**Background**

Builders of radio-controlled cars, boats and aircraft need a standard-size digital servo: a small closed drive that turns a horn to the angle set by pulses from the receiver. A maker of model components wants to sell one in kits and as a spare, 100,000 a year. It has lines for stamping, die casting, injection moulding, turning, milling, sintering, gear hobbing (module 0.3 and up), die cutting, board assembly and packing, and a toolroom. It buys motors, sensors, bearings, springs, fasteners and wire from catalogues.

**Goals**

- Stall torque 0.64 N m and lasting torque 0.21 N m at 6 V.
- 60° in 0.13 s at 6 V, unloaded.
- At least 120° of commanded travel, with end stops that protect the inside.
- No more than 2° of free play at the horn with the power off.
- Mass up to 50 g.
- A linkage jammed for a minute must not burn it out.
- Factory cost below 6 euros.

**Constraints**

- Bay: cut-out 41.2 x 20.7 mm. Four screws on 49 x 10 mm, with rubber bushes for 4.4 mm holes that are slotted 2.3 mm wide to the outside.
- The output axis lies on the bay's long centre line, 10 ± 0.5 mm from the middle of the hole pattern.
- Room: 32 mm below the mounting face and 19 mm above it. Under the plate, the lead may reach 8 mm past the cut-out at one end.
- Horns: 25-tooth spline, 5.9 mm across, held by a 2.6 mm thread-forming screw. Arms are 20 mm or longer.
- Supply 4.8 to 6.0 V and up to 2 A from the receiver, through a three-way plug for 0.64 mm square pins at 2.54 mm. The lead is at least 200 mm long.
- Use from -10 to 60 °C, with vibration.

The designer's answer:

**Design decisions**

1. **What the horn asks for.** At stall, a 20 mm arm pushes with 0.64 N m / 0.02 m = 32 N, sideways on an overhung spline. The speed of 60° in 0.13 s is 77 rpm. These two cases, with a stall at 60 °C as the worst, size the drive.

2. **Motor and ratio.** The cut-out leaves a case 20.2 mm wide. Less walls and gaps, that takes a motor of 17 mm. A brushless motor would suit the duty but needs a three-phase driver, which the 6 euro aim does not allow. A brushed 17 x 18 mm motor gives 3.3 mN m at stall (1.6 A) and 19,000 rpm. With 80% efficiency, torque needs a ratio of at least 0.64 / (0.0033 x 0.8) = 242. Speed allows at most 19,000 / 77 = 247. The train is 52/9 x 50/11 x 31/9 x 27/10 = 244.

3. **Four stages on two pins.**
   - Three stages do not fit. The width limits the last wheel to 17 mm and its step to 2.7, so two steps of 9.5 would remain. Nine teeth on 86 at module 0.3 make a wheel of 26 mm.
   - A pin for every gear, in line, would put 38.6 mm between motor and output. With half a motor and half a wheel added, that is 56 mm in a 41.2 mm cut-out.
   - So the first and third gears share a middle pin, and the second turns on an outer pin in line with the motor. The first two stages both have 61 teeth at module 0.3, which makes 9.15 mm between centres. The third is shifted to the same distance. Motor and output stand 20.25 mm apart, which puts the output 9.9 mm off centre.

4. **A pin above the motor's pinion.** The outer pin cannot stand beside the pinion: it would have to move 2.5 mm sideways, and the 15.4 mm wheel has 0.7 mm to spare. A bridge on the gear deck therefore spans the pinion and holds the pin. It is open toward the first gear, and the second gear covers it like a hat.

5. **Teeth that grow with the force.** At stall the meshes carry about 2.4, 11, 36 and 79 N (the last is 0.64 N m / 8.1 mm). Modules run 0.3, 0.3, 0.45, 0.6 and faces 1.0, 2.2, 3.5, 5.4 mm.
   - Metal gears would be stronger, but the four gears hold about 2.5 cm³. In brass that is 21 g against 3.5 g, which takes the servo to about 60 g. They also cost more, so the gears are moulded.
   - The motor pinion is brass, since its thin wall must keep a press fit.
   - The first gear is acetal, the second glass-filled nylon, the third glass-filled PBT and the output gear glass-filled nylon, so no gear runs against its own material.

6. **Pins.** The third gear loads its pin with 79 + 36 = 115 N. Taken as one load at mid bore, that bends the 1.5 mm pin with about 320 N mm, or 970 MPa. Hardened needle rollers bear this; soft steel would not. Both ends are held, in the middle case and in the roof.

7. **Output shaft.** Horn and mesh together load the upper bearing with up to 68 N and the lower with up to 74 N. A plain lower bush would cost 0.2 x 74 N x 3 mm = 0.044 N m, or 7% of the torque. Two 6 x 10 x 2.5 mm ball bearings, with a static rating around 200 N, carry the shaft. The spline is moulded with the gear, which saves a metal shaft. At its 5.35 mm root the torsion is 16 x 640 / (π x 5.35³), or about 22 MPa with the screw hole taken off.

8. **Sensing the output itself.** A potentiometer on an earlier gear would not see the play after it. This one sits under the deck, and its shaft passes up through the lower bearing's boss into a key in the output gear. Play in the train thus lies inside the control loop. A carbon potentiometer also suits the cost aim.

9. **End stops.** A tab on the output gear meets two ribs in the top case at 90° each way; the pulses use 75°. The tab shares its height with the third gear's wheel, so it points away from it and sweeps only the free half. At stall it presses with 0.64 N m / 6.1 mm = 105 N.

10. **Three shells.** Two shells with a loose gear plate are also three pieces, and beside the 17 mm motor the walls leave only about 0.5 mm for a ledge to seat the plate. Instead, the middle case has a deck that locates motor, both pins, lower bearing and potentiometer. The top case carries the upper bearing and the flanges, so that bearing's load reaches the bay without crossing a seam. Two dowels align the two cases. All three shells are PA6-GF30.

11. **Board, heat and wires.** The board lies under the potentiometer, beside the motor. A stall heats the motor with 6 V x 1.6 A = 9.6 W. After 2 s blocked, the controller cuts the drive to a quarter: 1.5 V x 0.4 A = 0.6 W. Eight wires are soldered to the board: three to the lead, three to the potentiometer and two to the motor. None passes a moving joint. A soft grommet, squeezed between the shells, grips the lead.

**Making**

- Shells, gears, key and grommet: injection moulded, which 100,000 a year repays. Shell walls are mostly 1.1 to 1.7 mm, with 0.5 to 1° of draft.
- Long screw bores of the middle case: cored from both ends.
- Gears: three pin gates evenly round the axis, so that they come out round.
- Seats that set the meshes: ground core pins, corrected after the first shots. Axes are held in zones of 0.04 mm.
- Pinion: turned, bore sized, then hobbed.
- Label: die cut. Board: etched and populated.
- Bought: motor, potentiometer, bearings, pins, screws, plug and wire.

**Assembly and service**

1. Press the pinion on the motor. Fit the motor from below, with two thread-locked M1.6 screws from above.
2. Screw in the potentiometer, wired and set to mid travel.
3. Tuck the first gear under the bridge, press in both pins, and drop on the second gear.
4. Fit the output gear with its key and lower bearing, then the third gear and the upper bearing. Grease.
5. Lower the top case on its dowels.
6. Solder the board outside the case, lay it in, and seat the grommet.
7. Fit the cover, drive four long screws through it and the middle case into the top case, and apply the label. Crimp the contacts to the lead, latch them into the plug, and test.

For service, the same four screws free the cover and the top case. The wire loops let the board lift out.

**Check**

- Stall torque: 0.0033 x 244 x 0.8 = 0.64 N m, to be tested. The 80% is assumed, and nothing is left for the voltage lost in lead and H-bridge; both must be worked out when the new motor is chosen. Root stress with its notch is estimated at up to 78 MPa, against about 80 MPa that the nylon bears at 60 °C. A warm stall has little reserve, and an estimate this close doesn't show that it holds. The stress must be worked out for both gears of the last mesh and for the spline; what falls short needs a stronger plastic or, at the teeth, a wider face.
- Lasting 0.21 N m: a third of stall; heating to be tested.
- Speed: 19,000 / 244 = 78 rpm, or 0.128 s for 60°, before starting time and drag; missed. That leaves 0.002 s for both, and a small iron-cored motor takes some 0.01 s or more to run up. Even if only a third of that is lost, 60° takes 0.128 + 0.003 = 0.131 s, and drag adds to it. Before release, the motor must give way to one of the same size and at least the same stall torque, with both more speed and a lighter rotor, to be chosen by working out the run-up; it must stall within the receiver's 2 A, even at -10 °C, and may cost more. The model still has the present motor.
- Travel: met, 150° by pulses against 120°. The stops, 180° apart, act within the potentiometer's 220°; their strength is to be tested.
- Play: the teeth give 0.47°. With bores and leaning pins the estimate is 1.4°; to be tested.
- Mass: met, 42 g against 50 g.
- Jam for a minute: to be tested with the new motor, whose lighter rotor heats up sooner.
- Cost: not costed; the sum, with the new motor's price, is due before release. Brushed motor, moulded gears and spline, and carbon potentiometer serve it; the faster motor may not.
- Bay: met. The body is 40.7 x 20.2 mm in a cut-out of 41.2 x 20.7 mm, the slotted holes match, and the axis is 9.9 mm off centre, within 10 ± 0.5 mm. The servo goes in lead end first.
- Room: met, 28.4 of 32 mm below and 16.9 of 19 mm above the mounting face. The boot reaches 4.8 mm past the cut-out, which leaves 3.2 mm for the lead to turn.
- Horn: the spline is 25 teeth at 5.9 mm, with a 2.0 mm pilot for the screw; met. The 32 N side load is within the bearings' rating: with the mesh it makes up to 74 N, against about 200 N.
- Supply, plug and lead: met with the present motor at 1.6 A (1.6 / 0.88 = 1.8 A with its copper at -10 °C, against 2 A), a matching plug and about 250 mm of lead, against 200 mm; the faster motor's current is still to be checked.
- Temperature and vibration: to be tested.

Weak spots: there is no slip clutch, so a blow on the horn can strip teeth. Seams and shaft are not sealed. Both points stay open: the maker must be asked whether a servo saver in the linkage can be relied on, and how much water cars and boats will bring. Without the one, the train needs a clutch; against the other, the shaft needs a sealing ring and the seams gaskets. The meshes rely on moulded seats that must be proved on first articles; if they miss, the mould's core pins and inserts must be corrected again, as reaming cannot move an axis.

design.py (build123d, millimetres) builds the pieces and their assembly, and ends with product, the parts list, where each made piece names the folder of its shop programs. Its other words: bodies: what moves as one, the first standing still; joins: how the copies of a body hold; joints: a tree, each at 0 in the pose drawn; stops: copies that meet at the end of a range; couples: gears, screws, belts and cables; cables: drawn only; order: each copy with the way it comes from, and how far; show: about six seconds of the product at work; stands: false if it is held, hung or bolted down; mounted: what a wall, door or bench holds; yearly: how many are made in a year; spec: the ratings, loads, sizes and flows of such a product; turn: leaves its place by turning; drives: what moves each axis; tolerances: datums, sizes and fits that matter, by piece. Part 1 of 2:

FILE: design.py
"""Standard digital servo: three moulded shells, a brushed motor, four spur stages, a potentiometer and a control board."""

import math

from build123d import *


# ---- Case, outside. Heights count from the base; the lead leaves at -x.
CASE_L, CASE_W, ROOF = 40.7, 20.2, 39.4
CORNER_R = 0.7
LOW_SEAM, TOP_SEAM, SEAM_BREAK = 5.4, 26.4, 0.15
DRAFT, FINE_DRAFT = 1.0, 0.5
WALL = 1.35
LEAD_IN, BORE_LEAD_IN = 0.3, 0.2  # chamfers at seats and at pin bores
FIT, PLAY = 0.05, 0.1  # gap at a thrust face as drawn; room a side at lips and pockets
SNUG = 0.02  # play of a slip fit, or grip of a light press, on the diameter
INSIDE_R, FLOOR_R = 0.4, 0.3  # where walls meet walls, and floors
WAIST = (TOP_SEAM - LOW_SEAM) * math.tan(math.radians(FINE_DRAFT))  # the middle case narrows so much a side

# Mounting flanges: standard servo bay, four holes on 49 x 10
FLANGE_L, FLANGE_Z, FLANGE_T = 54.5, 28.4, 2.6
FLANGE_ROOT_W, FLANGE_TIP_W, FLANGE_R = 20.0, 19.2, 0.8
MOUNT_X, MOUNT_Y, MOUNT_D, MOUNT_SLOT = 49, 10, 4.4, 2.3
FLANGE_RIB_END, FLANGE_RIB_W, FLANGE_RIB_H, FLANGE_RIB_R = 23.9, 1.5, 0.7, 0.2

# Shoulders, raised roof, groove and label of the top case
SHOULDER_Z = 38.9
SHOULDER = [(-CASE_L / 2, 36.3), (-16.3, SHOULDER_Z), (2.9, SHOULDER_Z), (CASE_L / 2, 35.0)]
SHOULDER_R, ROOF_BLEND_R, ROOF_EDGE_R = 0.3, 2.5, 0.2
ROOF_W, ROOF_FRONT, ROOF_FRONT_LEAN, ROOF_DRAFT = 17.7, -18.35, 16, 3
ARCH = [(14.2, ROOF), (16.2, 37.8), (18.1, 35.0)]  # the roof's far end, on the centre line
ARCH_PLAN_R = 55
GROOVE_X, GROOVE_SWING, GROOVE_WAVE, GROOVE_W = 0.55, 1.25, 7.8, 1.1
LABEL_X, LABEL_L, LABEL_W, LABEL_R, LABEL_T, LABEL_GAP = 7.6, 10.7, 16.0, 0.7, 0.15, 0.15
BOSS_FOOT_D, BOSS_CONE_D, BOSS_DISC_D, BOSS_BLEND_R = 14.4, 11.0, 9.9, 1.5
BOSS_CONE_Z, BOSS_CONE_R, BOSS_Z, BOSS_BORE = 40.65, 0.8, 41.0, 6.3

# Bottom cover and case screws
CHAMFER_H, CHAMFER_SIDE, CHAMFER_END, BASE_R = 3.1, 2.2, 1.0, 0.6
SCREW_X, SCREW_Y, SCREW_SEAT, SCREW_RECESS_R = 17.8, 7.5, 1.7, 2.0
SCREW_D, SCREW_L, SCREW_HEAD_D, SCREW_HEAD_H = 2.0, 30, 3.5, 1.3
SCREW_CLEAR, SCREW_PILOT, SCREW_THREAD_L, POST_R, THREAD_POST_R = 2.2, 1.55, 8, 1.95, 2.0
SCREW_PILOT_TOP = {-SCREW_X: 36.0, SCREW_X: 33.8}  # cored to a wall under the shoulders
LIP_H, LAP_T, LIP_END_GAP, COVER_LIP_T, LOW_WALL = 0.7, 0.8, 0.6, 0.75, 1.1
DECK_WALL = 2 * LAP_T + PLAY  # round the gears, under both halves of the lap
# Two dowels of the top case set it to the middle case before bearing and pins enter their seats.
# The socket at the output's end is round, the other a slot along the line between them
DOWEL_X, DOWEL_Y, DOWEL_D, DOWEL_L, DOWEL_SOCKET, DOWEL_SLOT, DOWEL_BOSS_R = 15.2, 8.4, 1.6, 3.2, 1.67, 1.75, 1.65
DOWELS = [(-DOWEL_X, DOWEL_Y), (DOWEL_X, DOWEL_Y)]

# ---- Gear train, 244:1: pinion teeth, wheel teeth, module, the pinion's shift; the wheel's shift makes up the centres
STAGES = [(9, 52, 0.3, 0.45), (11, 50, 0.3, 0.45), (9, 31, 0.45, 0.4), (10, 27, 0.6, 0.1)]
CENTRES = [9.15, 9.15, 9.15, 11.1]
TIP_D = [(3.5, 15.92), (4.12, 15.36), (5.2, 14.82), (7.3, 17.0)]  # pinion, wheel: each mesh has a contact ratio of 1.3 or more
BACKLASH = [0.07, 0.07, 0.04, 0.04]  # shared by pinion and wheel; sizes hold for nylon conditioned in room air
PRESSURE_ANGLE, TIP_CLEARANCE = 20, 0.25  # the clearance in modules; each root is one arc, tangent to both flanks
OUT_X = -9.9
MID_X = OUT_X + CENTRES[3]
MOTOR_X = MID_X + CENTRES[0]  # the outer pin stands in line with the motor
TRAVEL = 90  # each way to the hard stops; the pulses use 75 of it

# The gear room; the compound gears run greased on their pins
DECK_Z, DECK_T, DECK_RIB_W, DECK_RIB_H = 22.6, 1.2, 1.0, 2.0
WHEEL_Z = [23.0, 24.6, 33.4, 27.4]  # undersides of the four wheels
WHEEL_B = [1.0, 2.2, 3.5, 5.4]  # their face widths, which leave 0.6 between gears that overlap
WHEEL_TOP = [z + b for z, b in zip(WHEEL_Z, WHEEL_B)]
CEILING, TIP_ROOM = ROOF - WALL, 0.3
END_PLAY, PIN_END_PLAY = 0.25, 0.2  # of the gears on each pin; over the pin's top
PIN_D, PIN_GRIP, BORE_PLAY, SOCKET_PLAY = 1.5, 0.015, 0.04, 0.05  # pressed into the middle case, a slip fit in gears and roof
PIN_SEAT, PIN_BORE, PIN_SOCKET = PIN_D - PIN_GRIP, PIN_D + BORE_PLAY, PIN_D + SOCKET_PLAY
MID_PIN_Z, MID_PIN_L, OUTER_PIN_Z, OUTER_PIN_L = 21.3, 16.8, 26.6, 11.8
PIN_BOSS_D, MID_BOSS_D = 3.1, 3.8
BRIDGE_D, BRIDGE_UNDER, BRIDGE_SHOULDER, BRIDGE_MOUTH = 6.4, 25.3, 25.6, 0.9
HAT_BORE, HAT_CEILING_D, HAT_CEILING = 8.1, 3.9, 29.4
HAT_D, STEM_D, STEM_Z, STEM_TOP = 8.8, 5.3, 30.8, 32.8
GEAR3_DISH_D, GEAR3_WEB = 9.6, 2.0
MID_SOCKET_Z, OUTER_SOCKET_Z = WHEEL_Z[2] + GEAR3_WEB + END_PLAY - 2 * FIT, WHEEL_TOP[2] + END_PLAY - FIT  # the roof's thrust faces
GATES, GATE_CIRCLES = 3, [6.0, 11.2, 6.6, 12.1]  # each gear is fed evenly round its axis, so that it comes out round
GATE_WELL_D, GATE_WELL_DEPTHS = 1.5, [0.15, 0.3]  # the gates' stubs lie sunk where a face runs close to another

# Output gear. The spline is the standard 25-tooth servo spline, for a horn screw of 2.6
SPLINE_TEETH, SPLINE_D, SPLINE_ROOT_D, SPLINE_Z, SPLINE_TOP = 25, 5.9, 5.35, 41.1, 45.3
HORN_PILOT, HORN_PILOT_DEPTH, HORN_PILOT_FLOOR = 2.0, 7, 1.5
BEARING_BORE, BEARING_D, BEARING_B = 6, 10, 2.5  # MR106; the rings that turn are pressed, the others a slip fit
BEARING_INNER_D, BEARING_OUTER_BORE, BEARING_HUB_D = 7.2, 8.8, 12
LOW_BEARING_Z, TOP_BEARING_Z, OUTPUT_PLAY = 25.6, 37.25, 0.2
SHAFT_D, SHAFT_CORE_D, SHAFT_CORE_DRAFT, SKIRT_D, RELIEF_D, RELIEF_H = 6.7, 3.3, 4, 14, 8.2, 0.3
DISH_IN_D, DISH_OUT_D, DISH_DEPTH = 8.4, 11.6, 2.4
TAB_W, TAB_REACH, TAB_H, STOP_W, STOP_Y, STOP_GAP = 2.4, 7.1, 2.6, 2.2, 5.1, 0.4
# The key is pressed into the output gear, one way only by its unlike notches. Behind a funnel, its closed slot grips the
# potentiometer's flats without play
KEY_D, KEY_T, KEY_NOTCHES, KEY_WAIST, KEY_GRIP = 6.2, 1.6, (1.2, 1.8), 4.4, 0.06
KEY_MOUTH, KEY_SLOT_L, KEY_SLOT_W, KEY_SLOT_R, KEY_LAND = 2.0, 3.3, 1.45, 0.3, 0.8
KEY_Z = LOW_BEARING_Z + BEARING_B + RELIEF_H + PLAY

# ---- Motor, potentiometer and board
MOTOR_Z, MOTOR_D, MOTOR_L, MOTOR_CAP = 20.7, 17, 18, 3
MOTOR_BOSS_D, MOTOR_BOSS_H, MOTOR_SHAFT_D, MOTOR_SHAFT_L = 4.5, 1.2, 1.5, 4.0
MOTOR_SCREW_Y, MOTOR_SCREW_D, MOTOR_SCREW_L, MOTOR_SCREW_CLEAR, MOTOR_THREAD_L = 5.5, 1.6, 4, 1.8, 3
MOTOR_PILOT, MOTOR_SEAT_D, MOTOR_SEAT_W, MOTOR_TAG_Y, MOTOR_TAG_L = MOTOR_BOSS_D + SNUG, 7.0, 3.6, 5.0, 1.2
PINION_Z, PINION_L, PINION_BORE = 22.3, 2.4, 1.48  # pressed on a shaft that is ground to h6
MOTOR_GAP, CRADLE_T, CRADLE_Z = 0.25, 0.9, 7.6
POT_D, POT_H, POT_SHAFT_D, POT_FLATS, POT_FLATS_L, POT_SHAFT_CLEAR = 12, 4.5, 3.0, 1.5, 3.0, 3.4
POT_TAB_W, POT_TAB_REACH, POT_LUG_R, POT_LUG_L, POT_RING_T, POT_PROUD = 6.0, 8.0, 7.3, 2.0, 0.9, 0.1
POT_SCREW_R, POT_SCREW_ANGLE, POT_SCREW_D, POT_SCREW_L, POT_SCREW_HEAD, POT_SCREW_PILOT = 7.5, 50, 1.7, 4, 5.0, 1.3
POT_SCREWS = [(OUT_X + POT_SCREW_R * math.cos(math.radians(POT_SCREW_ANGLE)), side * POT_SCREW_R * math.sin(math.radians(POT_SCREW_ANGLE))) for side in (-1, 1)]
POT_Z = DECK_Z - DECK_T  # its front face lies under the deck
BOARD_Z, BOARD_T, BOARD_FROM, BOARD_TO, BOARD_W = 8.0, 0.8, -18.8, 0.4, 17.2
BOARD_NOTCH_X, BOARD_NOTCH_Y, BOARD_R, BOARD_PLAY = -15.6, 5.3, 1.0, 0.2
LEDGE_X, LEDGE_Y, LEDGE_T, FINGER_Y, FINGER_T = (-13.4, -2.0), 7.7, 1.0, 7.6, 1.4
PAD_PITCH, WIRE_HOLE = 2.0, 0.8
LEAD_PADS = [(-13.8, k * PAD_PITCH) for k in (-1, 0, 1)]  # signal, supply, ground
POT_PADS = [(-17.2, k * PAD_PITCH) for k in (-1, 0, 1)]
MOTOR_PADS = [(-1.2, k * MOTOR_TAG_Y) for k in (-1, 1)]
MOTOR_WIRE_D, MOTOR_LOOPS_X, POT_WIRE_D, POT_LOOP_X = 0.9, (-3.9, -5.9), 0.8, -10.5

# ---- Grommet, lead and plug
LEAD_Z, CORE_D = 4.2, 1.2
COLLAR_W, COLLAR_H, COLLAR_T, COLLAR_R = 7.5, 3.7, 1.3, 0.25
BOOT_ROOT, BOOT_TIP, BOOT_L = (6.0, 3.0), (4.6, 2.0), 3.9
NECK_W, NECK_L, KEEPER_W, KEEPER_T = 5.4, 1.2, 7.0, 1.0
NOTCH_H = 2 * (LOW_SEAM - LEAD_Z)
NECK_H = NOTCH_H + 0.4  # the shells squeeze the neck onto the lead, which relieves the solder joints
GROMMET_X = -CASE_L / 2 + 0.15  # the collar's back
PLUG_L, PLUG_W, PLUG_H, PLUG_PITCH = 14, 7.9, 2.6, 2.54  # JR-type servo socket for 0.64 square pins
PLUG_CELL, CONTACT_W, CONTACT_L = 1.8, 1.7, 11.5

SCREWS = [(sx * SCREW_X, sy * SCREW_Y) for sx in (-1, 1) for sy in (-1, 1)]
UP = (Align.CENTER, Align.CENTER, Align.MIN)
DOWN = (Align.CENTER, Align.CENTER, Align.MAX)


def lean(height, angle):
    return height * math.tan(math.radians(angle))


def level(z):
    return Plane.XY.offset(z)


def hanging(z):
    """A level that faces down, for what is extruded downward."""
    return Plane(origin=(0, 0, z), x_dir=(1, 0, 0), z_dir=(0, 0, -1))


def turned(points, x=0.0, y=0.0):
    """A solid of revolution about the upright through x, y; points are (radius, z)."""
    with BuildPart() as solid:
        with BuildSketch(Plane(origin=(x, y, 0), x_dir=(1, 0, 0), z_dir=(0, -1, 0))):
            with BuildLine():
                Polyline(points, close=True)
            make_face()
        revolve(axis=Axis((x, y, 0), (0, 0, 1)))
    return solid.part


def peg(d, root, tip, x=0.0, y=0.0, slope=FINE_DRAFT):
    """A drafted boss or core pin, d across at its tip."""
    return turned([(0, root), (d / 2 + lean(abs(tip - root), slope), root), (d / 2, tip), (0, tip)], x, y)


def socket(d, mouth, floor, x=0.0, y=0.0, lead_in=LEAD_IN, slope=0.0):
    """The room of a seat with a chamfered mouth, d across at its floor."""
    inward, r = math.copysign(lead_in, floor - mouth), d / 2 + lean(abs(floor - mouth), slope)
    return turned([(0, mouth), (r + lead_in * 0.6, mouth), (r, mouth + inward), (d / 2, floor), (0, floor)], x, y)


def drafted(plan, height, angle):
    """A prism that narrows from its plan by that draft."""
    plane = Plane(plan.faces()[0])
    with BuildPart() as prism:
        extrude(plan, height)
        draft([f for f in prism.faces() if abs(f.normal_at().dot(plane.z_dir)) < 0.5], plane, angle)
    return prism.part


def rounded(solid, z, radius=FLOOR_R):
    """A core with the edges at height z rounded."""
    with BuildPart() as core:
        add(solid)
        fillet(core.edges().filter_by(lambda e: abs(e.bounding_box().min.Z - z) + e.bounding_box().size.Z < 0.01), radius)
    return core.part


def case_plan(plane, inset=0.0):
    with BuildSketch(plane) as plan:
        RectangleRounded(CASE_L - 2 * inset, CASE_W - 2 * inset, CORNER_R - min(inset, 0.3))
    return plan.sketch


def corner_posts(radius):
    """Four corner fields that wrap the screws at that radius."""
    side = 10
    with BuildSketch() as posts:
        with Locations([(x + math.copysign(side / 2 - radius, x), y + math.copysign(side / 2 - radius, y)) for x, y in SCREWS]):
            RectangleRounded(side, side, radius)
    return posts.sketch


def room_plan(plane, inset, post_r=POST_R, dowel_r=0.0):
    """The inside of a shell, between its walls, its four screw posts and, at the upper seam, the dowels' bosses."""
    with BuildSketch(plane) as plan:
        Rectangle(CASE_L - 2 * inset, CASE_W - 2 * inset)
        add(corner_posts(post_r), mode=Mode.SUBTRACT)
        if dowel_r:
            with Locations([(x + math.copysign(CASE_W / 2 - dowel_r, x), y + CASE_W / 2 - dowel_r) for x, y in DOWELS]):
                RectangleRounded(CASE_W, CASE_W, dowel_r, mode=Mode.SUBTRACT)
        on_wall = [v for v in plan.vertices() if abs(v.X) > CASE_L / 2 - inset - 0.01 or abs(v.Y) > CASE_W / 2 - inset - 0.01]
        fillet(on_wall, FLOOR_R if dowel_r else INSIDE_R)
    return plan.sketch


def lap_plan(plane, grow=0.0):
    """The half lap of the upper seam: a strip along each wall, between the posts."""
    reach = LAP_T + PLAY - grow
    with BuildSketch(plane) as plan:
        Rectangle(2 * (DOWEL_X - DOWEL_BOSS_R - LIP_END_GAP + grow), CASE_W - 2 * reach)
        Rectangle(CASE_L - 2 * reach, 2 * (SCREW_Y - THREAD_POST_R - LIP_END_GAP + grow))
    return plan.sketch


def involute(angle):
    return math.tan(angle) - angle


def gear_plan(plane, stage, pinion, toward):
    """Involute teeth of a stage's pinion or wheel. Toward its mate, the pinion shows a tooth and the wheel a gap."""
    small, large, module, shift = STAGES[stage]
    pressure = math.radians(PRESSURE_ANGLE)
    working = math.acos(module * (small + large) / 2 * math.cos(pressure) / CENTRES[stage])
    both_shifts = (small + large) * (involute(working) - involute(pressure)) / (2 * math.tan(pressure))
    count, shift = (small, shift) if pinion else (large, both_shifts - shift)
    tip, mate_tip = (d / 2 for d in (TIP_D[stage] if pinion else TIP_D[stage][::-1]))
    base, root, pitch = module * count / 2 * math.cos(pressure), CENTRES[stage] - mate_tip - TIP_CLEARANCE * module, 2 * math.pi / count
    thickness = math.pi / 2 + 2 * shift * math.tan(pressure) - BACKLASH[stage] / 2 / module
    obliquity = lambda r: math.acos(min(base / r, 1))
    half = lambda r: thickness / count + involute(pressure) - involute(obliquity(r))
    polar = lambda r, angle: (r * math.cos(angle), r * math.sin(angle))
    foot = root  # where the root's arc touches the flank
    for _ in range(20):
        gap = pitch / 2 - half(foot)
        foot = root / (math.cos(gap) - math.sin(gap) * math.tan(math.pi / 4 - (gap + obliquity(foot)) / 2))
    radii = [foot + (tip - foot) * (k / 6) ** 1.5 for k in range(7)]
    with BuildSketch(plane) as plan:
        with BuildLine():
            for k in range(count):
                middle = math.radians(toward) + pitch * (k if pinion else k + 0.5)
                rising, falling = ([polar(r, middle + side * half(r)) for r in radii] for side in (-1, 1))
                Spline(rising)
                ThreePointArc(rising[-1], polar(tip, middle), falling[-1])
                Spline(falling[::-1])
                ThreePointArc(falling[0], polar(root, middle + pitch / 2), polar(foot, middle + pitch - half(foot)))
        make_face()
    return plan.sketch


def gate_places(gear):
    """Where the mould feeds a gear; 0 is the first gear, 3 the output gear."""
    return [(GATE_CIRCLES[gear] / 2 * math.cos(2 * math.pi * k / GATES), GATE_CIRCLES[gear] / 2 * math.sin(2 * math.pi * k / GATES)) for k in range(GATES)]


def gate_wells(gear):
    return [peg(GATE_WELL_D, 0, GATE_WELL_DEPTHS[gear], x, y, slope=30) for x, y in gate_places(gear)]


# ---------------------------------------------------------------- shells


def roof_form(depth=0.0):
    """All that lies under the shoulders and the raised roof, or so far inside them."""
    foot = 30
    with BuildPart() as raised:
        with BuildSketch(Plane.YZ) as section:
            with Locations((0, foot)):
                Trapezoid(ROOF_W + 2 * lean(ROOF - foot, ROOF_DRAFT) - 2 * depth, ROOF - foot - depth, 90 - ROOF_DRAFT, align=(Align.CENTER, Align.MIN))
            fillet(section.vertices().group_by(Axis.Y)[-1], FLOOR_R if depth else ROOF_EDGE_R)
        extrude(amount=CASE_L, both=True)
        with BuildSketch(Plane.XZ):
            front = ROOF_FRONT + depth
            Polygon((front, ROOF), (-CASE_L, ROOF), (-CASE_L, foot), (front - lean(ROOF - foot, ROOF_FRONT_LEAN), foot), align=None)
        extrude(amount=CASE_W, both=True, mode=Mode.SUBTRACT)
        arch = [(x - 0.6 * depth, z - 0.8 * depth) for x, z in ARCH]
        with BuildSketch(Plane.XZ):
            with BuildLine():
                ThreePointArc(arch)
                Polyline(arch[2], (arch[2][0], foot), (2 * CASE_L, foot), (2 * CASE_L, ROOF + 1), (arch[0][0] - 2, ROOF + 1), arch[0])
            make_face()
        revolve(axis=Axis((ARCH[0][0] - ARCH_PLAN_R, 0, 0), (0, 0, 1)), mode=Mode.SUBTRACT)
    with BuildPart() as form:
        with BuildSketch(Plane.XZ):
            (x0, z0), (x1, z1), (x2, z2), (x3, z3) = SHOULDER
            ridge = [(2 * x3 - x2, 2 * z3 - z2), (x2, z2), (x1, z1), (2 * x0 - x1, 2 * z0 - z1)]
            Polygon((ridge[-1][0], 0), (ridge[0][0], 0), *[(x, z - depth) for x, z in ridge], align=None)
        extrude(amount=CASE_W, both=True)
        add(raised.part)
    return form.part


def groove_plan():
    """The wavy groove between the boss and the label: two waves, straight at both ends."""
    rows = [k * GROOVE_WAVE / 8 for k in range(-8, 9)]
    wave = [GROOVE_X - GROOVE_SWING * math.sin(math.pi * y / GROOVE_WAVE) ** 2 for y in rows]
    with BuildSketch(level(SHOULDER_Z)) as plan:
        with BuildLine():
            for side in (-GROOVE_W / 2, GROOVE_W / 2):
                Spline([(x + side, y) for x, y in zip(wave, rows)], tangents=((0, 1), (0, 1)))
            for end in (-1, 1):
                near, far = GROOVE_X - GROOVE_W / 2, GROOVE_X + GROOVE_W / 2
                Polyline((near, end * GROOVE_WAVE), (near, end * CASE_W), (far, end * CASE_W), (far, end * GROOVE_WAVE))
        make_face()
    return plan.sketch


def make_top_case():
    with BuildPart() as room:
        add(drafted(room_plan(level(TOP_SEAM), WALL, THREAD_POST_R, DOWEL_D / 2 + PLAY), ROOF - TOP_SEAM, FINE_DRAFT))
        add(roof_form(WALL), mode=Mode.INTERSECT)
    with BuildPart() as case:
        extrude(case_plan(level(TOP_SEAM)), FLANGE_Z - TOP_SEAM)
        chamfer(case.edges().group_by(Axis.Z)[0], SEAM_BREAK)
        extrude(case_plan(level(FLANGE_Z)), ROOF - FLANGE_Z + 1, taper=DRAFT)
        add(roof_form(), mode=Mode.INTERSECT)
        fillet([e for e in case.edges() if e.center().Z > SHOULDER[3][1] - 0.1 and abs(e.center().Y) > ROOF_W / 2 + 0.9 and e.length > 3], SHOULDER_R)
        fillet([e for e in case.edges().filter_by(Axis.Y) if SHOULDER[0][0] + 0.5 < e.center().X < ROOF_FRONT - 0.3 and e.length > ROOF_W - 1], ROOF_BLEND_R)

        # flanges, with slotted holes and a rib each
        with BuildSketch(level(FLANGE_Z)) as flanges:
            root = CASE_L / 2 - CORNER_R
            half = [(root, -FLANGE_ROOT_W / 2), (FLANGE_L / 2, -FLANGE_TIP_W / 2), (FLANGE_L / 2, FLANGE_TIP_W / 2), (root, FLANGE_ROOT_W / 2)]
            Polygon(*half, *[(-x, -y) for x, y in half], align=None)
            fillet([v for v in flanges.vertices() if abs(v.X) > root + 1], FLANGE_R)
        extrude(amount=FLANGE_T, taper=DRAFT)
        with BuildSketch(level(FLANGE_Z + FLANGE_T)):
            RectangleRounded(2 * FLANGE_RIB_END, FLANGE_RIB_W, 0.35)
        extrude(amount=FLANGE_RIB_H, taper=5)
        fillet([e for e in case.edges() if abs(e.center().Z - (FLANGE_Z + FLANGE_T + FLANGE_RIB_H)) < 0.01 and abs(e.center().X) > CASE_L / 2 + 0.5], FLANGE_RIB_R)
        with BuildSketch(level(FLANGE_Z)):
            with GridLocations(MOUNT_X, MOUNT_Y, 2, 2):
                Circle(MOUNT_D / 2)
            with GridLocations(FLANGE_L, MOUNT_Y, 2, 2):
                Rectangle(FLANGE_L - MOUNT_X, MOUNT_SLOT)
        extrude(amount=FLANGE_T, mode=Mode.SUBTRACT)

        # output boss, groove and label recess
        add(turned([(0, ROOF), (BOSS_FOOT_D / 2, ROOF), (BOSS_CONE_D / 2, BOSS_CONE_Z), (BOSS_DISC_D / 2, BOSS_CONE_Z), (BOSS_DISC_D / 2, BOSS_Z), (0, BOSS_Z)], OUT_X))
        fillet([e for e in case.edges().filter_by(GeomType.CIRCLE) if abs(e.radius - BOSS_FOOT_D / 2) < 0.01], BOSS_BLEND_R)
        fillet([e for e in case.edges().filter_by(GeomType.CIRCLE) if abs(e.radius - BOSS_CONE_D / 2) < 0.01], BOSS_CONE_R)
        extrude(groove_plan(), ROOF - SHOULDER_Z, dir=(0, 0, 1), mode=Mode.SUBTRACT)
        with BuildSketch(level(ROOF - LABEL_T)):
            with Locations((LABEL_X, 0)):
                RectangleRounded(LABEL_L + 2 * LABEL_GAP, LABEL_W + 2 * LABEL_GAP, LABEL_R + LABEL_GAP)
        extrude(amount=LABEL_T, mode=Mode.SUBTRACT)

        # gear room, with its walls scalloped round the output wheel; half lap, screw holes and dowels
        stop_z = WHEEL_TOP[3] + STOP_GAP
        add(room.part, mode=Mode.SUBTRACT)
        add(peg(TIP_D[3][1] + 2 * TIP_ROOM, TOP_SEAM, stop_z, OUT_X), mode=Mode.SUBTRACT)
        extrude(lap_plan(level(TOP_SEAM), PLAY), LIP_H + 2 * PLAY, mode=Mode.SUBTRACT)
        for x, y in SCREWS:
            add(socket(SCREW_PILOT, TOP_SEAM, SCREW_PILOT_TOP[x], x, y, slope=FINE_DRAFT), mode=Mode.SUBTRACT)
        r, tip = DOWEL_D / 2, TOP_SEAM - DOWEL_L
        for x, y in DOWELS:
            add(turned([(0, TOP_SEAM), (r, TOP_SEAM), (r, tip + 2 * LEAD_IN), (r - LEAD_IN, tip), (0, tip)], x, y))

        # stop ribs that the output gear's tab meets
        with BuildSketch(hanging(SHOULDER_Z - 0.5)):
            root_w = STOP_W + 2 * lean(SHOULDER_Z - 0.5 - stop_z, FINE_DRAFT)
            reach = CASE_W / 2 - WALL + 0.3
            with Locations([(OUT_X + TAB_W / 2 + STOP_W / 2, side * (STOP_Y + reach) / 2) for side in (-1, 1)]):
                Rectangle(root_w, reach - STOP_Y)
        extrude(amount=SHOULDER_Z - 0.5 - stop_z, taper=FINE_DRAFT)

        # bearing seat and pin sockets
        seat_top = TOP_BEARING_Z + BEARING_B + OUTPUT_PLAY
        add(peg(BEARING_HUB_D, CEILING, TOP_BEARING_Z, OUT_X, slope=DRAFT))
        add(socket(BEARING_D + SNUG, TOP_BEARING_Z, seat_top, OUT_X), mode=Mode.SUBTRACT)
        with Locations((OUT_X, 0, seat_top)):
            Cylinder(RELIEF_D / 2, RELIEF_H / 2, align=UP, mode=Mode.SUBTRACT)
            Cylinder(BOSS_BORE / 2, BOSS_Z - seat_top, align=UP, mode=Mode.SUBTRACT)
        for x, d, mouth, pin_top in ((MID_X, MID_BOSS_D, MID_SOCKET_Z, MID_PIN_Z + MID_PIN_L), (MOTOR_X, PIN_BOSS_D, OUTER_SOCKET_Z, OUTER_PIN_Z + OUTER_PIN_L)):
            add(peg(d, CEILING, mouth, x, slope=DRAFT))
            add(socket(PIN_SOCKET, mouth, pin_top + PIN_END_PLAY, x, lead_in=BORE_LEAD_IN), mode=Mode.SUBTRACT)
    return case.part


def pinion_well():
    """The room of the motor's boss and pinion, up to the bridge."""
    r, top = MOTOR_PILOT / 2, DECK_Z - 0.4
    return turned([(0, MOTOR_Z), (r + LEAD_IN, MOTOR_Z), (r, MOTOR_Z + LEAD_IN), (r, top), (r - lean(BRIDGE_UNDER - top, 3), BRIDGE_UNDER), (0, BRIDGE_UNDER)], MOTOR_X)


def make_middle_case():
    under = DECK_Z - DECK_T
    with BuildPart() as gear_room:
        extrude(room_plan(level(DECK_Z), DECK_WALL, THREAD_POST_R, DOWEL_BOSS_R), TOP_SEAM + LIP_H - DECK_Z)
    with BuildPart() as bridge:  # carries the outer pin over the pinion, open toward gear 1
        crown, r = HAT_CEILING - FIT, BRIDGE_D / 2
        add(turned([(0, DECK_Z), (r + lean(BRIDGE_SHOULDER - DECK_Z, DRAFT), DECK_Z), (r, BRIDGE_SHOULDER), (PIN_BOSS_D / 2 - PLAY, crown - PLAY), (0, crown - PLAY)], MOTOR_X))
        with BuildSketch(Plane.XZ):
            mouth = MOTOR_X - BRIDGE_MOUTH
            Polygon((MID_X, DECK_Z), (mouth, DECK_Z), (mouth + lean(crown - DECK_Z, DRAFT), crown), (MID_X, crown), align=None)
        extrude(amount=BRIDGE_D, both=True, mode=Mode.SUBTRACT)
        add(peg(PIN_BOSS_D, BRIDGE_UNDER, crown, MOTOR_X, slope=DRAFT))
    with BuildPart() as bearing_boss:  # with a collar under the lower bearing's inner ring; both are cut back for gear 1
        add(peg(SHAFT_D, DECK_Z, LOW_BEARING_Z, OUT_X, slope=DRAFT))
        r, top = (BEARING_BORE - SNUG) / 2, LOW_BEARING_Z + BEARING_B
        add(turned([(0, DECK_Z), (r, DECK_Z), (r, top - LEAD_IN), (r - LEAD_IN * 0.6, top), (0, top)], OUT_X))
        add(peg(TIP_D[0][1] + 2 * TIP_ROOM, top, DECK_Z, MID_X), mode=Mode.SUBTRACT)
    with BuildPart() as cradle:  # wall between motor and board
        inner, spread = MOTOR_D / 2 + MOTOR_GAP, lean(under - CRADLE_Z, FINE_DRAFT)
        add(turned([(inner + spread, CRADLE_Z), (inner + spread + CRADLE_T, CRADLE_Z), (inner + 2 * spread + CRADLE_T, under), (inner, under)], MOTOR_X))
        with BuildSketch(hanging(under)):
            with Locations((MID_X, 0)):
                Rectangle(MOTOR_D, MOTOR_D * 0.75)
        extrude(amount=under - CRADLE_Z, taper=FINE_DRAFT, mode=Mode.INTERSECT)
    with BuildPart() as pot_ring:  # snug on body and terminal tab; the potentiometer stands proud of it, so that the screws' washers clamp
        rim, spread = under - POT_H + POT_PROUD, lean(POT_H, FINE_DRAFT)
        add(peg(POT_D + 2 * (PLAY + spread + POT_RING_T), under, rim, OUT_X))
        for x, y in POT_SCREWS:
            add(peg(2 * POT_SCREW_D + PLAY, under, rim, x, y))
        add(socket(POT_D + SNUG, rim, under, OUT_X, slope=FINE_DRAFT), mode=Mode.SUBTRACT)
        for width, height, slope in ((POT_TAB_W + FIT, POT_H, FINE_DRAFT), (POT_TAB_W + LEAD_IN, LEAD_IN, 30)):
            with BuildSketch(level(rim)):
                with Locations((OUT_X - POT_D / 2, 0)):
                    Rectangle(POT_D / 2, width)
            extrude(amount=height, taper=slope, mode=Mode.SUBTRACT)
    with BuildPart() as case:
        extrude(case_plan(hanging(TOP_SEAM)), TOP_SEAM - LOW_SEAM, taper=FINE_DRAFT)
        chamfer(case.edges().group_by(Axis.Z)[0], SEAM_BREAK)
        extrude(lap_plan(level(TOP_SEAM)), LIP_H)
        lip_edges = case.faces().sort_by(Axis.Z)[-1].edges()
        chamfer([e for e in lip_edges if e.length > 5 and (abs(e.center().X) < 0.1 or abs(e.center().Y) < 0.1)], 0.2)
        add(rounded(gear_room.part, DECK_Z), mode=Mode.SUBTRACT)
        add(rounded(drafted(room_plan(level(LOW_SEAM), WAIST + LOW_WALL), under - LOW_SEAM, FINE_DRAFT), under), mode=Mode.SUBTRACT)
        add(peg(MOTOR_D + 2 * MOTOR_GAP, LOW_SEAM, MOTOR_Z, MOTOR_X), mode=Mode.SUBTRACT)  # walls and posts are scalloped round the motor
        for x, y in SCREWS:  # cored from both ends
            for end in (LOW_SEAM, TOP_SEAM):
                add(peg(SCREW_CLEAR - 0.1, end, (LOW_SEAM + TOP_SEAM) / 2, x, y), mode=Mode.SUBTRACT)

        # sockets for the top case's dowels
        floor = TOP_SEAM - DOWEL_L - LEAD_IN
        with BuildSketch(level(TOP_SEAM)):
            with Locations(DOWELS[0]):
                Circle(DOWEL_SOCKET / 2)
            with Locations(DOWELS[1]):
                SlotOverall(DOWEL_SLOT, DOWEL_SOCKET)
        extrude(amount=floor - TOP_SEAM, mode=Mode.SUBTRACT)
        chamfer([e for e in case.edges(Select.LAST) if abs(e.center().Z - TOP_SEAM) < 0.01], BORE_LEAD_IN)

        # on the deck: ribs, bearing boss, thrust pad and bridge
        with BuildSketch(level(DECK_Z)):
            with Locations((OUT_X, 0)):
                Rectangle(DECK_RIB_W, CASE_W - WALL)
                Rectangle(CASE_L / 2 - WALL / 2 + OUT_X, DECK_RIB_W, align=(Align.MAX, Align.CENTER))
        extrude(amount=DECK_RIB_H)
        add(bearing_boss.part)
        add(peg(MID_BOSS_D, DECK_Z, WHEEL_Z[0] - FIT, MID_X))
        add(bridge.part)

        # under the deck: motor seat, cradle, potentiometer pocket and board ledges
        with BuildSketch(hanging(under)):
            with Locations((MOTOR_X, 0)):
                Circle(MOTOR_SEAT_D / 2)
                SlotCenterToCenter(2 * MOTOR_SCREW_Y, MOTOR_SEAT_W, rotation=90)
            with Locations((MID_X, 0)):
                Circle(MID_BOSS_D / 2)
        extrude(amount=under - MOTOR_Z)
        add(cradle.part)
        add(pot_ring.part)
        ledge_h = under - BOARD_Z - BOARD_T
        with BuildSketch(hanging(under)):
            reach, spread = CASE_W / 2 - 0.8, lean(ledge_h, FINE_DRAFT)
            with Locations([(x, side * (LEDGE_Y - spread + reach) / 2) for x in LEDGE_X for side in (-1, 1)]):
                Rectangle(LEDGE_T + 2 * spread, reach - LEDGE_Y + spread)
        extrude(amount=ledge_h, taper=FINE_DRAFT)

        # holes
        add(pinion_well(), mode=Mode.SUBTRACT)
        add(peg(POT_SHAFT_CLEAR, under, LOW_BEARING_Z + BEARING_B, OUT_X), mode=Mode.SUBTRACT)
        for x, y in POT_SCREWS:
            add(socket(POT_SCREW_PILOT, rim, under + 0.2, x, y, BORE_LEAD_IN, FINE_DRAFT), mode=Mode.SUBTRACT)
        add(socket(PIN_SEAT, WHEEL_Z[0] - FIT, MID_PIN_Z, MID_X, lead_in=BORE_LEAD_IN), mode=Mode.SUBTRACT)
        add(socket(PIN_SEAT, HAT_CEILING - FIT, OUTER_PIN_Z, MOTOR_X, lead_in=BORE_LEAD_IN), mode=Mode.SUBTRACT)
        with Locations([(MOTOR_X, side * MOTOR_SCREW_Y, MOTOR_Z) for side in (-1, 1)]):
            Cylinder(MOTOR_SCREW_CLEAR / 2, DECK_Z - MOTOR_Z, align=UP, mode=Mode.SUBTRACT)
    return case.part


def tray_form(depth=0.0):
    """All that lies over the cover's floor and chamfers, or so far inside them."""
    half_l, half_w, rise = CASE_L / 2 - WAIST, CASE_W / 2 - WAIST, 3
    with BuildPart() as form:
        for plane, half, cut, mode in ((Plane.XZ, half_l, CHAMFER_END, Mode.ADD), (Plane.YZ, half_w, CHAMFER_SIDE, Mode.INTERSECT)):
            slope = cut / CHAMFER_H
            foot = half - cut - depth * (math.hypot(1, slope) - slope)
            with BuildSketch(plane) as section:
                Polygon((-foot, depth), (foot, depth), (foot + rise * cut, depth + rise * CHAMFER_H), (-foot - rise * cut, depth + rise * CHAMFER_H), align=None)
                if not depth:
                    fillet(section.vertices().group_by(Axis.Y)[0], BASE_R)
            extrude(amount=CASE_L, both=True, mode=mode)
    return form.part


def grommet_notch():
    """The way through the cover's end wall; it widens toward the seam."""
    with BuildPart() as notch:
        with BuildSketch(Plane.YZ.offset(GROMMET_X + NECK_L + KEEPER_T)):
            with Locations((0, LOW_SEAM)):
                Trapezoid(NECK_W + 2 * lean(NOTCH_H, 3), NOTCH_H, 87, rotation=180, align=(Align.CENTER, Align.MIN))
        extrude(amount=-CASE_L)
    return notch.part


def make_bottom_cover():
    inset = WAIST + LOW_WALL + PLAY  # the lip's outside
    with BuildPart() as room:
        extrude(room_plan(level(0), inset + COVER_LIP_T, SCREW_RECESS_R + 1.1), BOARD_Z)
        with Locations((MOTOR_X, 0, MOTOR_Z - MOTOR_L - 0.6)):
            Cylinder(MOTOR_D / 2 + MOTOR_GAP, BOARD_Z, align=UP)
        with Locations((GROMMET_X + NECK_L - FIT, 0, LEAD_Z - NOTCH_H / 2)):
            Box(2 * KEEPER_T, KEEPER_W + 0.4, BOARD_Z, align=(Align.MIN, Align.CENTER, Align.MIN))
        add(tray_form(LOW_WALL), mode=Mode.INTERSECT)
    with BuildPart() as fingers:  # shut the board in under its ledges
        with BuildSketch():
            reach = CASE_W / 2 - inset - FIT
            with Locations([(x, side * (FINGER_Y + reach) / 2) for x in LEDGE_X for side in (-1, 1)]):
                Rectangle(FINGER_T, reach - FINGER_Y)
        extrude(amount=BOARD_Z - BOARD_PLAY, taper=FINE_DRAFT)
        add(tray_form(LOW_WALL / 2), mode=Mode.INTERSECT)
    with BuildPart() as cover:
        extrude(case_plan(hanging(LOW_SEAM), WAIST), LOW_SEAM, taper=DRAFT)
        add(tray_form(), mode=Mode.INTERSECT)
        extrude(corner_posts(SCREW_RECESS_R), SCREW_SEAT, mode=Mode.SUBTRACT)

        # lip, parted at the motor and the grommet
        with BuildSketch(level(LOW_SEAM)):
            add(room_plan(Plane.XY, inset, POST_R + 0.3))
            Rectangle(CASE_L - 2 * (inset + COVER_LIP_T), CASE_W - 2 * (inset + COVER_LIP_T), mode=Mode.SUBTRACT)
            Rectangle(CASE_L, KEEPER_W + 0.6, mode=Mode.SUBTRACT)
            with Locations((MOTOR_X + 1, 0)):
                Rectangle(MOTOR_D * 0.7, CASE_W, mode=Mode.SUBTRACT)
        extrude(amount=LIP_H)
        add(rounded(room.part, LOW_WALL), mode=Mode.SUBTRACT)
        add(fingers.part)

        # notch for the grommet, and screw holes
        add(grommet_notch(), mode=Mode.SUBTRACT)
        for x, y in SCREWS:
            add(peg(SCREW_CLEAR, LOW_SEAM, SCREW_SEAT, x, y), mode=Mode.SUBTRACT)
    return cover.part


def make_label():
    with BuildPart() as label:
        with BuildSketch():
            RectangleRounded(LABEL_L, LABEL_W, LABEL_R)
        extrude(amount=LABEL_T)
    return label.part


def lead_passage(start, end):
    """The grommet's slot for the three cores; it is tightest at the tip."""
    with BuildPart() as passage:
        with BuildSketch(Plane(origin=(start, 0, 0), x_dir=(0, 1, 0), z_dir=(-1, 0, 0))):
            spread = 2 * lean(start + COLLAR_T + BOOT_L, FINE_DRAFT)
            RectangleRounded(3 * CORE_D + spread, CORE_D + spread, CORE_D / 2 - 0.1)
        extrude(amount=start - end, taper=FINE_DRAFT)
    return passage.part


def make_grommet():
    """The lead runs along x; the collar's back lies at x = 0."""
    with BuildPart() as grommet:
        Box(COLLAR_T, COLLAR_W, COLLAR_H, align=(Align.MAX, Align.CENTER, Align.CENTER))
        fillet(grommet.edges().filter_by(lambda e: e.center().X < -0.1), COLLAR_R)
        for x, size in ((-COLLAR_T, BOOT_ROOT), (-COLLAR_T - BOOT_L, BOOT_TIP)):
            with BuildSketch(Plane.YZ.offset(x)):
                RectangleRounded(*size, 0.3)
        loft(ruled=True)
        Box(NECK_L, NECK_W, NECK_H, align=(Align.MIN, Align.CENTER, Align.CENTER))
        with Locations((NECK_L, 0, -NOTCH_H / 2)):  # keeper behind the wall
            Box(KEEPER_T, KEEPER_W, (NOTCH_H + COLLAR_H) / 2, align=(Align.MIN, Align.CENTER, Align.MIN))
        add(lead_passage(NECK_L + KEEPER_T, -COLLAR_T - BOOT_L), mode=Mode.SUBTRACT)
    return grommet.part


# ---------------------------------------------------------------- gears; each stands on z = 0 and turns about z


def make_motor_pinion():
    with BuildPart() as pinion:
        extrude(gear_plan(Plane.XY, 0, True, 0), PINION_L)
        Cylinder(PINION_BORE / 2, PINION_L, align=UP, mode=Mode.SUBTRACT)
    return pinion.part


def make_gear_1():
    height = WHEEL_Z[3] - FIT - WHEEL_Z[0]
    with BuildPart() as gear:
        extrude(gear_plan(Plane.XY, 0, False, 0), WHEEL_B[0])
        extrude(gear_plan(level(WHEEL_B[0]), 1, True, 0), height - WHEEL_B[0])
        add(socket(PIN_BORE, 0, height, lead_in=BORE_LEAD_IN), mode=Mode.SUBTRACT)
        chamfer([e for e in gear.edges().group_by(Axis.Z)[-1] if e.is_closed], BORE_LEAD_IN * 0.6)  # the pin is pressed in from above
        add(gate_wells(0), mode=Mode.SUBTRACT)
    return gear.part


def hat_hollow():
    ceiling = HAT_CEILING - WHEEL_Z[1]
    return rounded(turned([(0, 0), (HAT_BORE / 2, 0), (HAT_CEILING_D / 2, ceiling), (0, ceiling)]), ceiling)


def make_gear_2():
    """A conical hat that covers the bridge, with a long bore through stem and pinion."""
    ceiling, stem, crown, top = (z - WHEEL_Z[1] for z in (HAT_CEILING, STEM_Z, STEM_TOP, WHEEL_TOP[2]))
    with BuildPart() as gear:
        extrude(gear_plan(Plane.XY, 1, False, 180), WHEEL_B[1])
        add(turned([(0, WHEEL_B[1]), (HAT_D / 2, WHEEL_B[1]), (STEM_D / 2 + lean(crown - stem, DRAFT), stem), (STEM_D / 2, crown), (0, crown)]))
        fillet([e for e in gear.edges().filter_by(GeomType.CIRCLE) if e.is_closed and e.center().Z < crown - 0.01], INSIDE_R)
        extrude(gear_plan(level(crown), 2, True, 180), top - crown)
        add(hat_hollow(), mode=Mode.SUBTRACT)
        add(socket(PIN_BORE, ceiling, top, lead_in=BORE_LEAD_IN), mode=Mode.SUBTRACT)
        add(gate_wells(1), mode=Mode.SUBTRACT)
    return gear.part


def make_gear_3():
    """Its pinion points down."""
    wheel = WHEEL_Z[2] - WHEEL_Z[3]
    with BuildPart() as gear:
        extrude(gear_plan(Plane.XY, 3, True, 180), wheel)
        extrude(gear_plan(level(wheel), 2, False, 0), WHEEL_B[2])
        add(rounded(peg(GEAR3_DISH_D, wheel + WHEEL_B[2], wheel + GEAR3_WEB, slope=10), wheel + GEAR3_WEB), mode=Mode.SUBTRACT)
        add(socket(PIN_BORE, 0, wheel + GEAR3_WEB, lead_in=BORE_LEAD_IN), mode=Mode.SUBTRACT)
    return gear.part


def key_plan(plane, grip=0.0):
    """The key's outline, or its pocket, which is smaller by the grip across rim and notches."""
    with BuildSketch(plane) as plan:
        Circle((KEY_D - grip) / 2)
        for side, width in zip((-1, 1), KEY_NOTCHES):
            with Locations((side * (KEY_WAIST + KEY_D) / 2, 0)):
                RectangleRounded(KEY_D, width + grip, 0.3, mode=Mode.SUBTRACT)
    return plan.sketch


def spline_plan(plane):
    polar = lambda d, turns: (d / 2 * math.cos(2 * math.pi * turns / SPLINE_TEETH), d / 2 * math.sin(2 * math.pi * turns / SPLINE_TEETH))
    tooth = ((SPLINE_ROOT_D, -0.42), (SPLINE_D, -0.14), (SPLINE_D, 0.14), (SPLINE_ROOT_D, 0.42))
    with BuildSketch(plane) as plan:
        Polygon(*[polar(d, k + share) for k in range(SPLINE_TEETH) for d, share in tooth], align=None)
    return plan.sketch


def make_output_gear():
    wheel, face, seat, key, spline, top = (z - LOW_BEARING_Z for z in (WHEEL_Z[3], WHEEL_TOP[3], TOP_BEARING_Z, KEY_Z, SPLINE_Z, SPLINE_TOP))
    journal = (BEARING_BORE + SNUG) / 2
    with BuildPart() as gear:
        extrude(gear_plan(level(wheel), 3, False, 0), WHEEL_B[3])
        add(peg(SKIRT_D, wheel, 0, slope=DRAFT))
        spread = lean(DISH_DEPTH, 3)
        dish = turned([(DISH_IN_D / 2, face), (DISH_IN_D / 2 + spread, face - DISH_DEPTH), (DISH_OUT_D / 2 - spread, face - DISH_DEPTH), (DISH_OUT_D / 2, face)])
        add(rounded(dish, face - DISH_DEPTH), mode=Mode.SUBTRACT)
        add(peg(SHAFT_D, face, seat))
        fillet([e for e in gear.edges(Select.LAST) if abs(e.center().Z - face) < 0.01], FLOOR_R)
        add(turned([(0, seat), (journal, seat), (journal, seat + BEARING_B), (SPLINE_D / 2 + 0.01, spline), (0, spline)]))
        extrude(spline_plan(level(spline)), top - spline)
        add(turned([(SPLINE_D / 2 - 0.15, top), (SPLINE_D / 2 + 0.15, top - 0.4), (SPLINE_D / 2 + 0.15, top)]), mode=Mode.SUBTRACT)

        # stop tab
        with BuildSketch(level(face - DISH_DEPTH)):
            with Locations((-TAB_REACH, 0)):
                Rectangle(TAB_REACH - SHAFT_D / 2 + 0.5, TAB_W + 2 * lean(DISH_DEPTH + STOP_GAP, FINE_DRAFT), align=(Align.MIN, Align.CENTER))
        extrude(amount=DISH_DEPTH + TAB_H, taper=FINE_DRAFT)

        # from below: bearing seat, relief, key pocket and core
        add(socket(BEARING_D - SNUG, 0, BEARING_B), mode=Mode.SUBTRACT)
        Cylinder(RELIEF_D / 2, BEARING_B + RELIEF_H, align=UP, mode=Mode.SUBTRACT)
        extrude(key_plan(level(BEARING_B), KEY_GRIP), key + KEY_T - BEARING_B, mode=Mode.SUBTRACT)
        core_top = top - HORN_PILOT_DEPTH - HORN_PILOT_FLOOR
        add(rounded(peg(SHAFT_CORE_D, key + KEY_T, core_top, slope=SHAFT_CORE_DRAFT), core_top), mode=Mode.SUBTRACT)

        # hole for the horn screw
        add(peg(HORN_PILOT, top, top - HORN_PILOT_DEPTH), mode=Mode.SUBTRACT)
        add(peg(HORN_PILOT, top, top - 0.25, slope=45), mode=Mode.SUBTRACT)
    return gear.part


def key_slot():
    """A funnel that leads the potentiometer's flats up to the land that grips them."""
    with BuildPart() as slot:
        for z, width in ((0, KEY_MOUTH), (KEY_T - KEY_LAND, KEY_SLOT_W), (KEY_T, KEY_SLOT_W)):
            with BuildSketch(level(z)):
                RectangleRounded(width, KEY_SLOT_L, KEY_SLOT_R)
        loft(ruled=True)
    return slot.part


def make_pot_key():
    with BuildPart() as key:
        extrude(key_plan(Plane.XY), KEY_T)
        chamfer(key.edges().group_by(Axis.Z)[-1], BORE_LEAD_IN)
        add(key_slot(), mode=Mode.SUBTRACT)
    return key.part


# ---------------------------------------------------------------- board


def board_corners():
    side = [(BOARD_FROM, BOARD_NOTCH_Y), (BOARD_NOTCH_X, BOARD_NOTCH_Y), (BOARD_NOTCH_X, BOARD_W / 2), (BOARD_TO, BOARD_W / 2)]
    return [(x, -y) for x, y in side] + side[::-1]


def board_plan():
    with BuildSketch() as plan:
        Polygon(*board_corners(), align=None)
        fillet(plan.vertices(), BOARD_R)
    return plan.sketch


def make_board():
    with BuildPart() as board:
        extrude(board_plan(), BOARD_T)
        with Locations(LEAD_PADS + POT_PADS + MOTOR_PADS):
            Cylinder(WIRE_HOLE / 2, BOARD_T, align=UP, mode=Mode.SUBTRACT)
    return board.part


# ---------------------------------------------------------------- bought parts


def make_motor():
    """The front face lies on z = 0."""
    with BuildPart() as motor:
        Cylinder(MOTOR_D / 2, MOTOR_L - MOTOR_CAP, align=DOWN)
        fillet(motor.faces().sort_by(Axis.Z)[-1].edges(), 0.7)
        Cylinder(MOTOR_D / 2 - 0.3, MOTOR_L, align=DOWN)
        chamfer(motor.faces().sort_by(Axis.Z)[0].edges(), 0.5)
        Cylinder(MOTOR_BOSS_D / 2, MOTOR_BOSS_H, align=UP)
        with Locations((0, 0, -MOTOR_L)):
            Cylinder(MOTOR_BOSS_D / 2, MOTOR_BOSS_H, align=DOWN)  # rear bearing
            with GridLocations(0, 2 * MOTOR_TAG_Y, 1, 2):
                Box(0.3, 1.5, MOTOR_TAG_L, align=DOWN)  # solder tags
        with Locations((0, 0, MOTOR_BOSS_H)):
            Cylinder(MOTOR_SHAFT_D / 2 + 0.02, MOTOR_L, align=DOWN, mode=Mode.SUBTRACT)
        with GridLocations(0, 2 * MOTOR_SCREW_Y, 1, 2):
            Cylinder(MOTOR_SCREW_D / 2, MOTOR_THREAD_L, align=DOWN, mode=Mode.SUBTRACT)
    return motor.part


def make_motor_shaft():
    with BuildPart() as shaft:
        with Locations((0, 0, MOTOR_SHAFT_L)):
            Cylinder(MOTOR_SHAFT_D / 2, MOTOR_SHAFT_L + MOTOR_L - MOTOR_BOSS_H - FIT, align=DOWN)
        chamfer(shaft.edges().group_by(Axis.Z)[-1], 0.15)
    return shaft.part

def make_pot_body():
    """The front face lies on z = 0; the terminal tab points to -x."""
    with BuildPart() as body:
        Cylinder(POT_D / 2, POT_H, align=DOWN)
        chamfer(body.faces().sort_by(Axis.Z)[-1].edges(), LEAD_IN)
        with Locations((0, 0, -POT_H)):
            Box(POT_TAB_REACH, POT_TAB_W, 1.2, align=(Align.MAX, Align.CENTER, Align.MIN))
        with Locations([(-POT_LUG_R, y, -POT_H) for _, y in POT_PADS]):
            Box(0.3, 1.0, POT_LUG_L, align=DOWN)
        Cylinder(POT_SHAFT_D / 2 + 0.02, POT_H - 1, align=DOWN, mode=Mode.SUBTRACT)
    return body.part


def make_pot_shaft():
    top = KEY_Z + KEY_T + 2 * LEAD_IN - POT_Z
    with BuildPart() as shaft:
        with Locations((0, 0, top)):
            Cylinder(POT_SHAFT_D / 2, top + POT_H - 1 - FIT, align=DOWN)
        with Locations([(side * (POT_FLATS + POT_SHAFT_D) / 2, 0, top - POT_FLATS_L) for side in (-1, 1)]):
            Box(POT_SHAFT_D, 2 * POT_SHAFT_D, POT_FLATS_L, align=UP, mode=Mode.SUBTRACT)
        chamfer(shaft.faces().sort_by(Axis.Z)[-1].edges(), 0.25)
    return shaft.part


def make_bearing_inner():
    with BuildPart() as ring:
        Cylinder(BEARING_INNER_D / 2, BEARING_B, align=UP)
        Cylinder(BEARING_BORE / 2, BEARING_B, align=UP, mode=Mode.SUBTRACT)
    return ring.part


def make_bearing_outer():
    with BuildPart() as ring:
        Cylinder(BEARING_D / 2, BEARING_B, align=UP)
        chamfer(ring.edges().filter_by(GeomType.CIRCLE), 0.1)
        Cylinder(BEARING_INNER_D / 2 + 0.02, BEARING_B, align=UP, mode=Mode.SUBTRACT)
        with Locations((0, 0, 0), (0, 0, BEARING_B)):
            Cylinder(BEARING_OUTER_BORE / 2, 0.6, mode=Mode.SUBTRACT)
    return ring.part


def make_pin(length):
    with BuildPart() as pin:
        Cylinder(PIN_D / 2, length, align=UP)
        chamfer(pin.edges().filter_by(GeomType.CIRCLE), 0.15)
    return pin.part


def make_screw(d, length, head_d, head_h, washer_d=0.0, point=0.5):
    """A cross-recessed pan head; it bears on z = 0 and the shank points to -z."""
    with BuildPart() as screw:
        Cylinder(head_d / 2, head_h, align=UP)
        fillet(screw.faces().sort_by(Axis.Z)[-1].edges(), head_h / 2)
        if washer_d:
            Cylinder(washer_d / 2, 0.4, align=UP)
        add(turned([(0, 0), (d / 2, 0), (d / 2, point - length), (d / 2 - point / 2, -length), (0, -length)]))
        for plane in (Plane.XZ, Plane.YZ):
            with BuildSketch(plane):
                Polygon((-0.2, head_h * 0.3), (0.2, head_h * 0.3), (d / 2, head_h), (-d / 2, head_h), align=None)
            extrude(amount=d / 9, both=True, mode=Mode.SUBTRACT)
    return screw.part


def make_plug_housing():
    """The wires enter at x = 0 and the pins at the far end; it lies on z = 0."""
    with BuildPart() as housing:
        Box(PLUG_L, PLUG_W, PLUG_H, align=(Align.MIN, Align.CENTER, Align.MIN))
        chamfer(housing.edges().filter_by(Axis.X).group_by(Axis.Z)[0], 0.5)  # polarising bevels
        with Locations([(0, k * PLUG_PITCH, PLUG_H / 2) for k in (-1, 0, 1)]):
            Box(PLUG_L - 1, PLUG_CELL, PLUG_CELL, align=(Align.MIN, Align.CENTER, Align.CENTER), mode=Mode.SUBTRACT)
            Box(PLUG_L, 1.0, 1.0, align=(Align.MIN, Align.CENTER, Align.CENTER), mode=Mode.SUBTRACT)
        with BuildSketch(level(PLUG_H / 2)):  # windows round the latches
            with Locations([(PLUG_L * 0.57, k * PLUG_PITCH) for k in (-1, 0, 1)]):
                Rectangle(5, PLUG_CELL)
                Rectangle(2.5, PLUG_CELL - 0.6, align=(Align.MAX, Align.CENTER), mode=Mode.SUBTRACT)
        extrude(amount=PLUG_H, mode=Mode.SUBTRACT)
    return housing.part


def make_plug_contact():
    """Crimp barrel at x = 0, socket at the far end."""
    with BuildPart() as contact:
        with BuildSketch(Plane.YZ):
            Circle(CONTACT_W / 2)
        extrude(amount=CONTACT_L / 2)
        with Locations((CONTACT_L / 2, 0, 0)):
            Box(CONTACT_L / 2, CONTACT_W, PLUG_CELL, align=(Align.MIN, Align.CENTER, Align.CENTER))
        with Locations((CONTACT_L, 0, 0)):
            Box(CONTACT_L / 2 - 0.5, 0.64, 0.64, align=(Align.MAX, Align.CENTER, Align.CENTER), mode=Mode.SUBTRACT)
    return contact.part


# ---------------------------------------------------------------- wiring

# The lead is 250 long. Its middle core outside the case: x, y, z, heading in plan
LEAD_WAY = [(GROMMET_X - COLLAR_T - BOOT_L, 0, LEAD_Z, 180, 0), (-30.5, 0.3, 3.9, 175, -11), (-37, 1.0, 1.8, 173, -14), (-45.5, 2.8, 0.8, 170, -2),
            (-56, 4.2, CORE_D / 2, 174, 0), (-88, 18, CORE_D / 2, 148, 0), (-118, 28, CORE_D / 2, 180, 0), (-145, 1, CORE_D / 2, 270, 0),
            (-122, -23, CORE_D / 2, 0, 0), (-102, -14.5, CORE_D / 2, 35, 0), (-82, -6, PLUG_H / 2, 0, 0)]
PLUG_AT = (-74, -6)


def lead_core(k):
    """Core k of the flat lead (-1 signal, 0 supply, 1 ground), from the board to its contact."""
    x, y = LEAD_PADS[k + 1]
    way = [["case", [x, y, BOARD_Z], [0, 0, -1]], ["case", [GROMMET_X + NECK_L + KEEPER_T, k * CORE_D, LEAD_Z], [-1, 0, 0]]]
    for x, y, z, heading, slope in LEAD_WAY:
        c, s = math.cos(math.radians(heading)), math.sin(math.radians(heading))
        way.append(["case", [x + k * CORE_D * s, y - k * CORE_D * c, z], [c, s, lean(1, slope)]])
    return way + [["case", [PLUG_AT[0] + PLUG_L - 1 - CONTACT_L, PLUG_AT[1] - k * PLUG_PITCH, PLUG_H / 2], [1, 0, 0]]]


def motor_wire(x, y, loop_x):
    """A loop under the board to the tag on the other side, long enough to lift the board out of the case."""
    bend, low = 3 * MOTOR_WIRE_D, MOTOR_Z - MOTOR_L - MOTOR_TAG_L / 2
    high = BOARD_Z - bend
    way = [([x, y, BOARD_Z], [0, 0, -1]), ([x - bend, y, high], [-1, 0, 0]), ([loop_x - abs(y), 0, (high + low) / 2], [0, -y, -1]),
           ([x - bend, -y, low], [1, 0, 0]), ([MOTOR_X - 0.15, -y, low], [1, 0, 0])]
    return [["case", point, heading] for point, heading in way]


def pot_wire(x, y):
    """A hairpin over the board, long enough to lift the board out of the case."""
    bend = 3 * POT_WIRE_D
    foot, low, high = (BOARD_Z + BOARD_T + k * bend for k in (0, 1, 3))
    way = [(x, foot, 0, 1), (x + bend, low, 1, 0), (POT_LOOP_X, low, 1, 0), (POT_LOOP_X + bend, low + bend, 0, 1),
           (POT_LOOP_X, high, -1, 0), (OUT_X - POT_LUG_R + 0.15, high, -1, 0)]
    return [["case", [along, y, z], [ahead, 0, up]] for along, z, ahead, up in way]
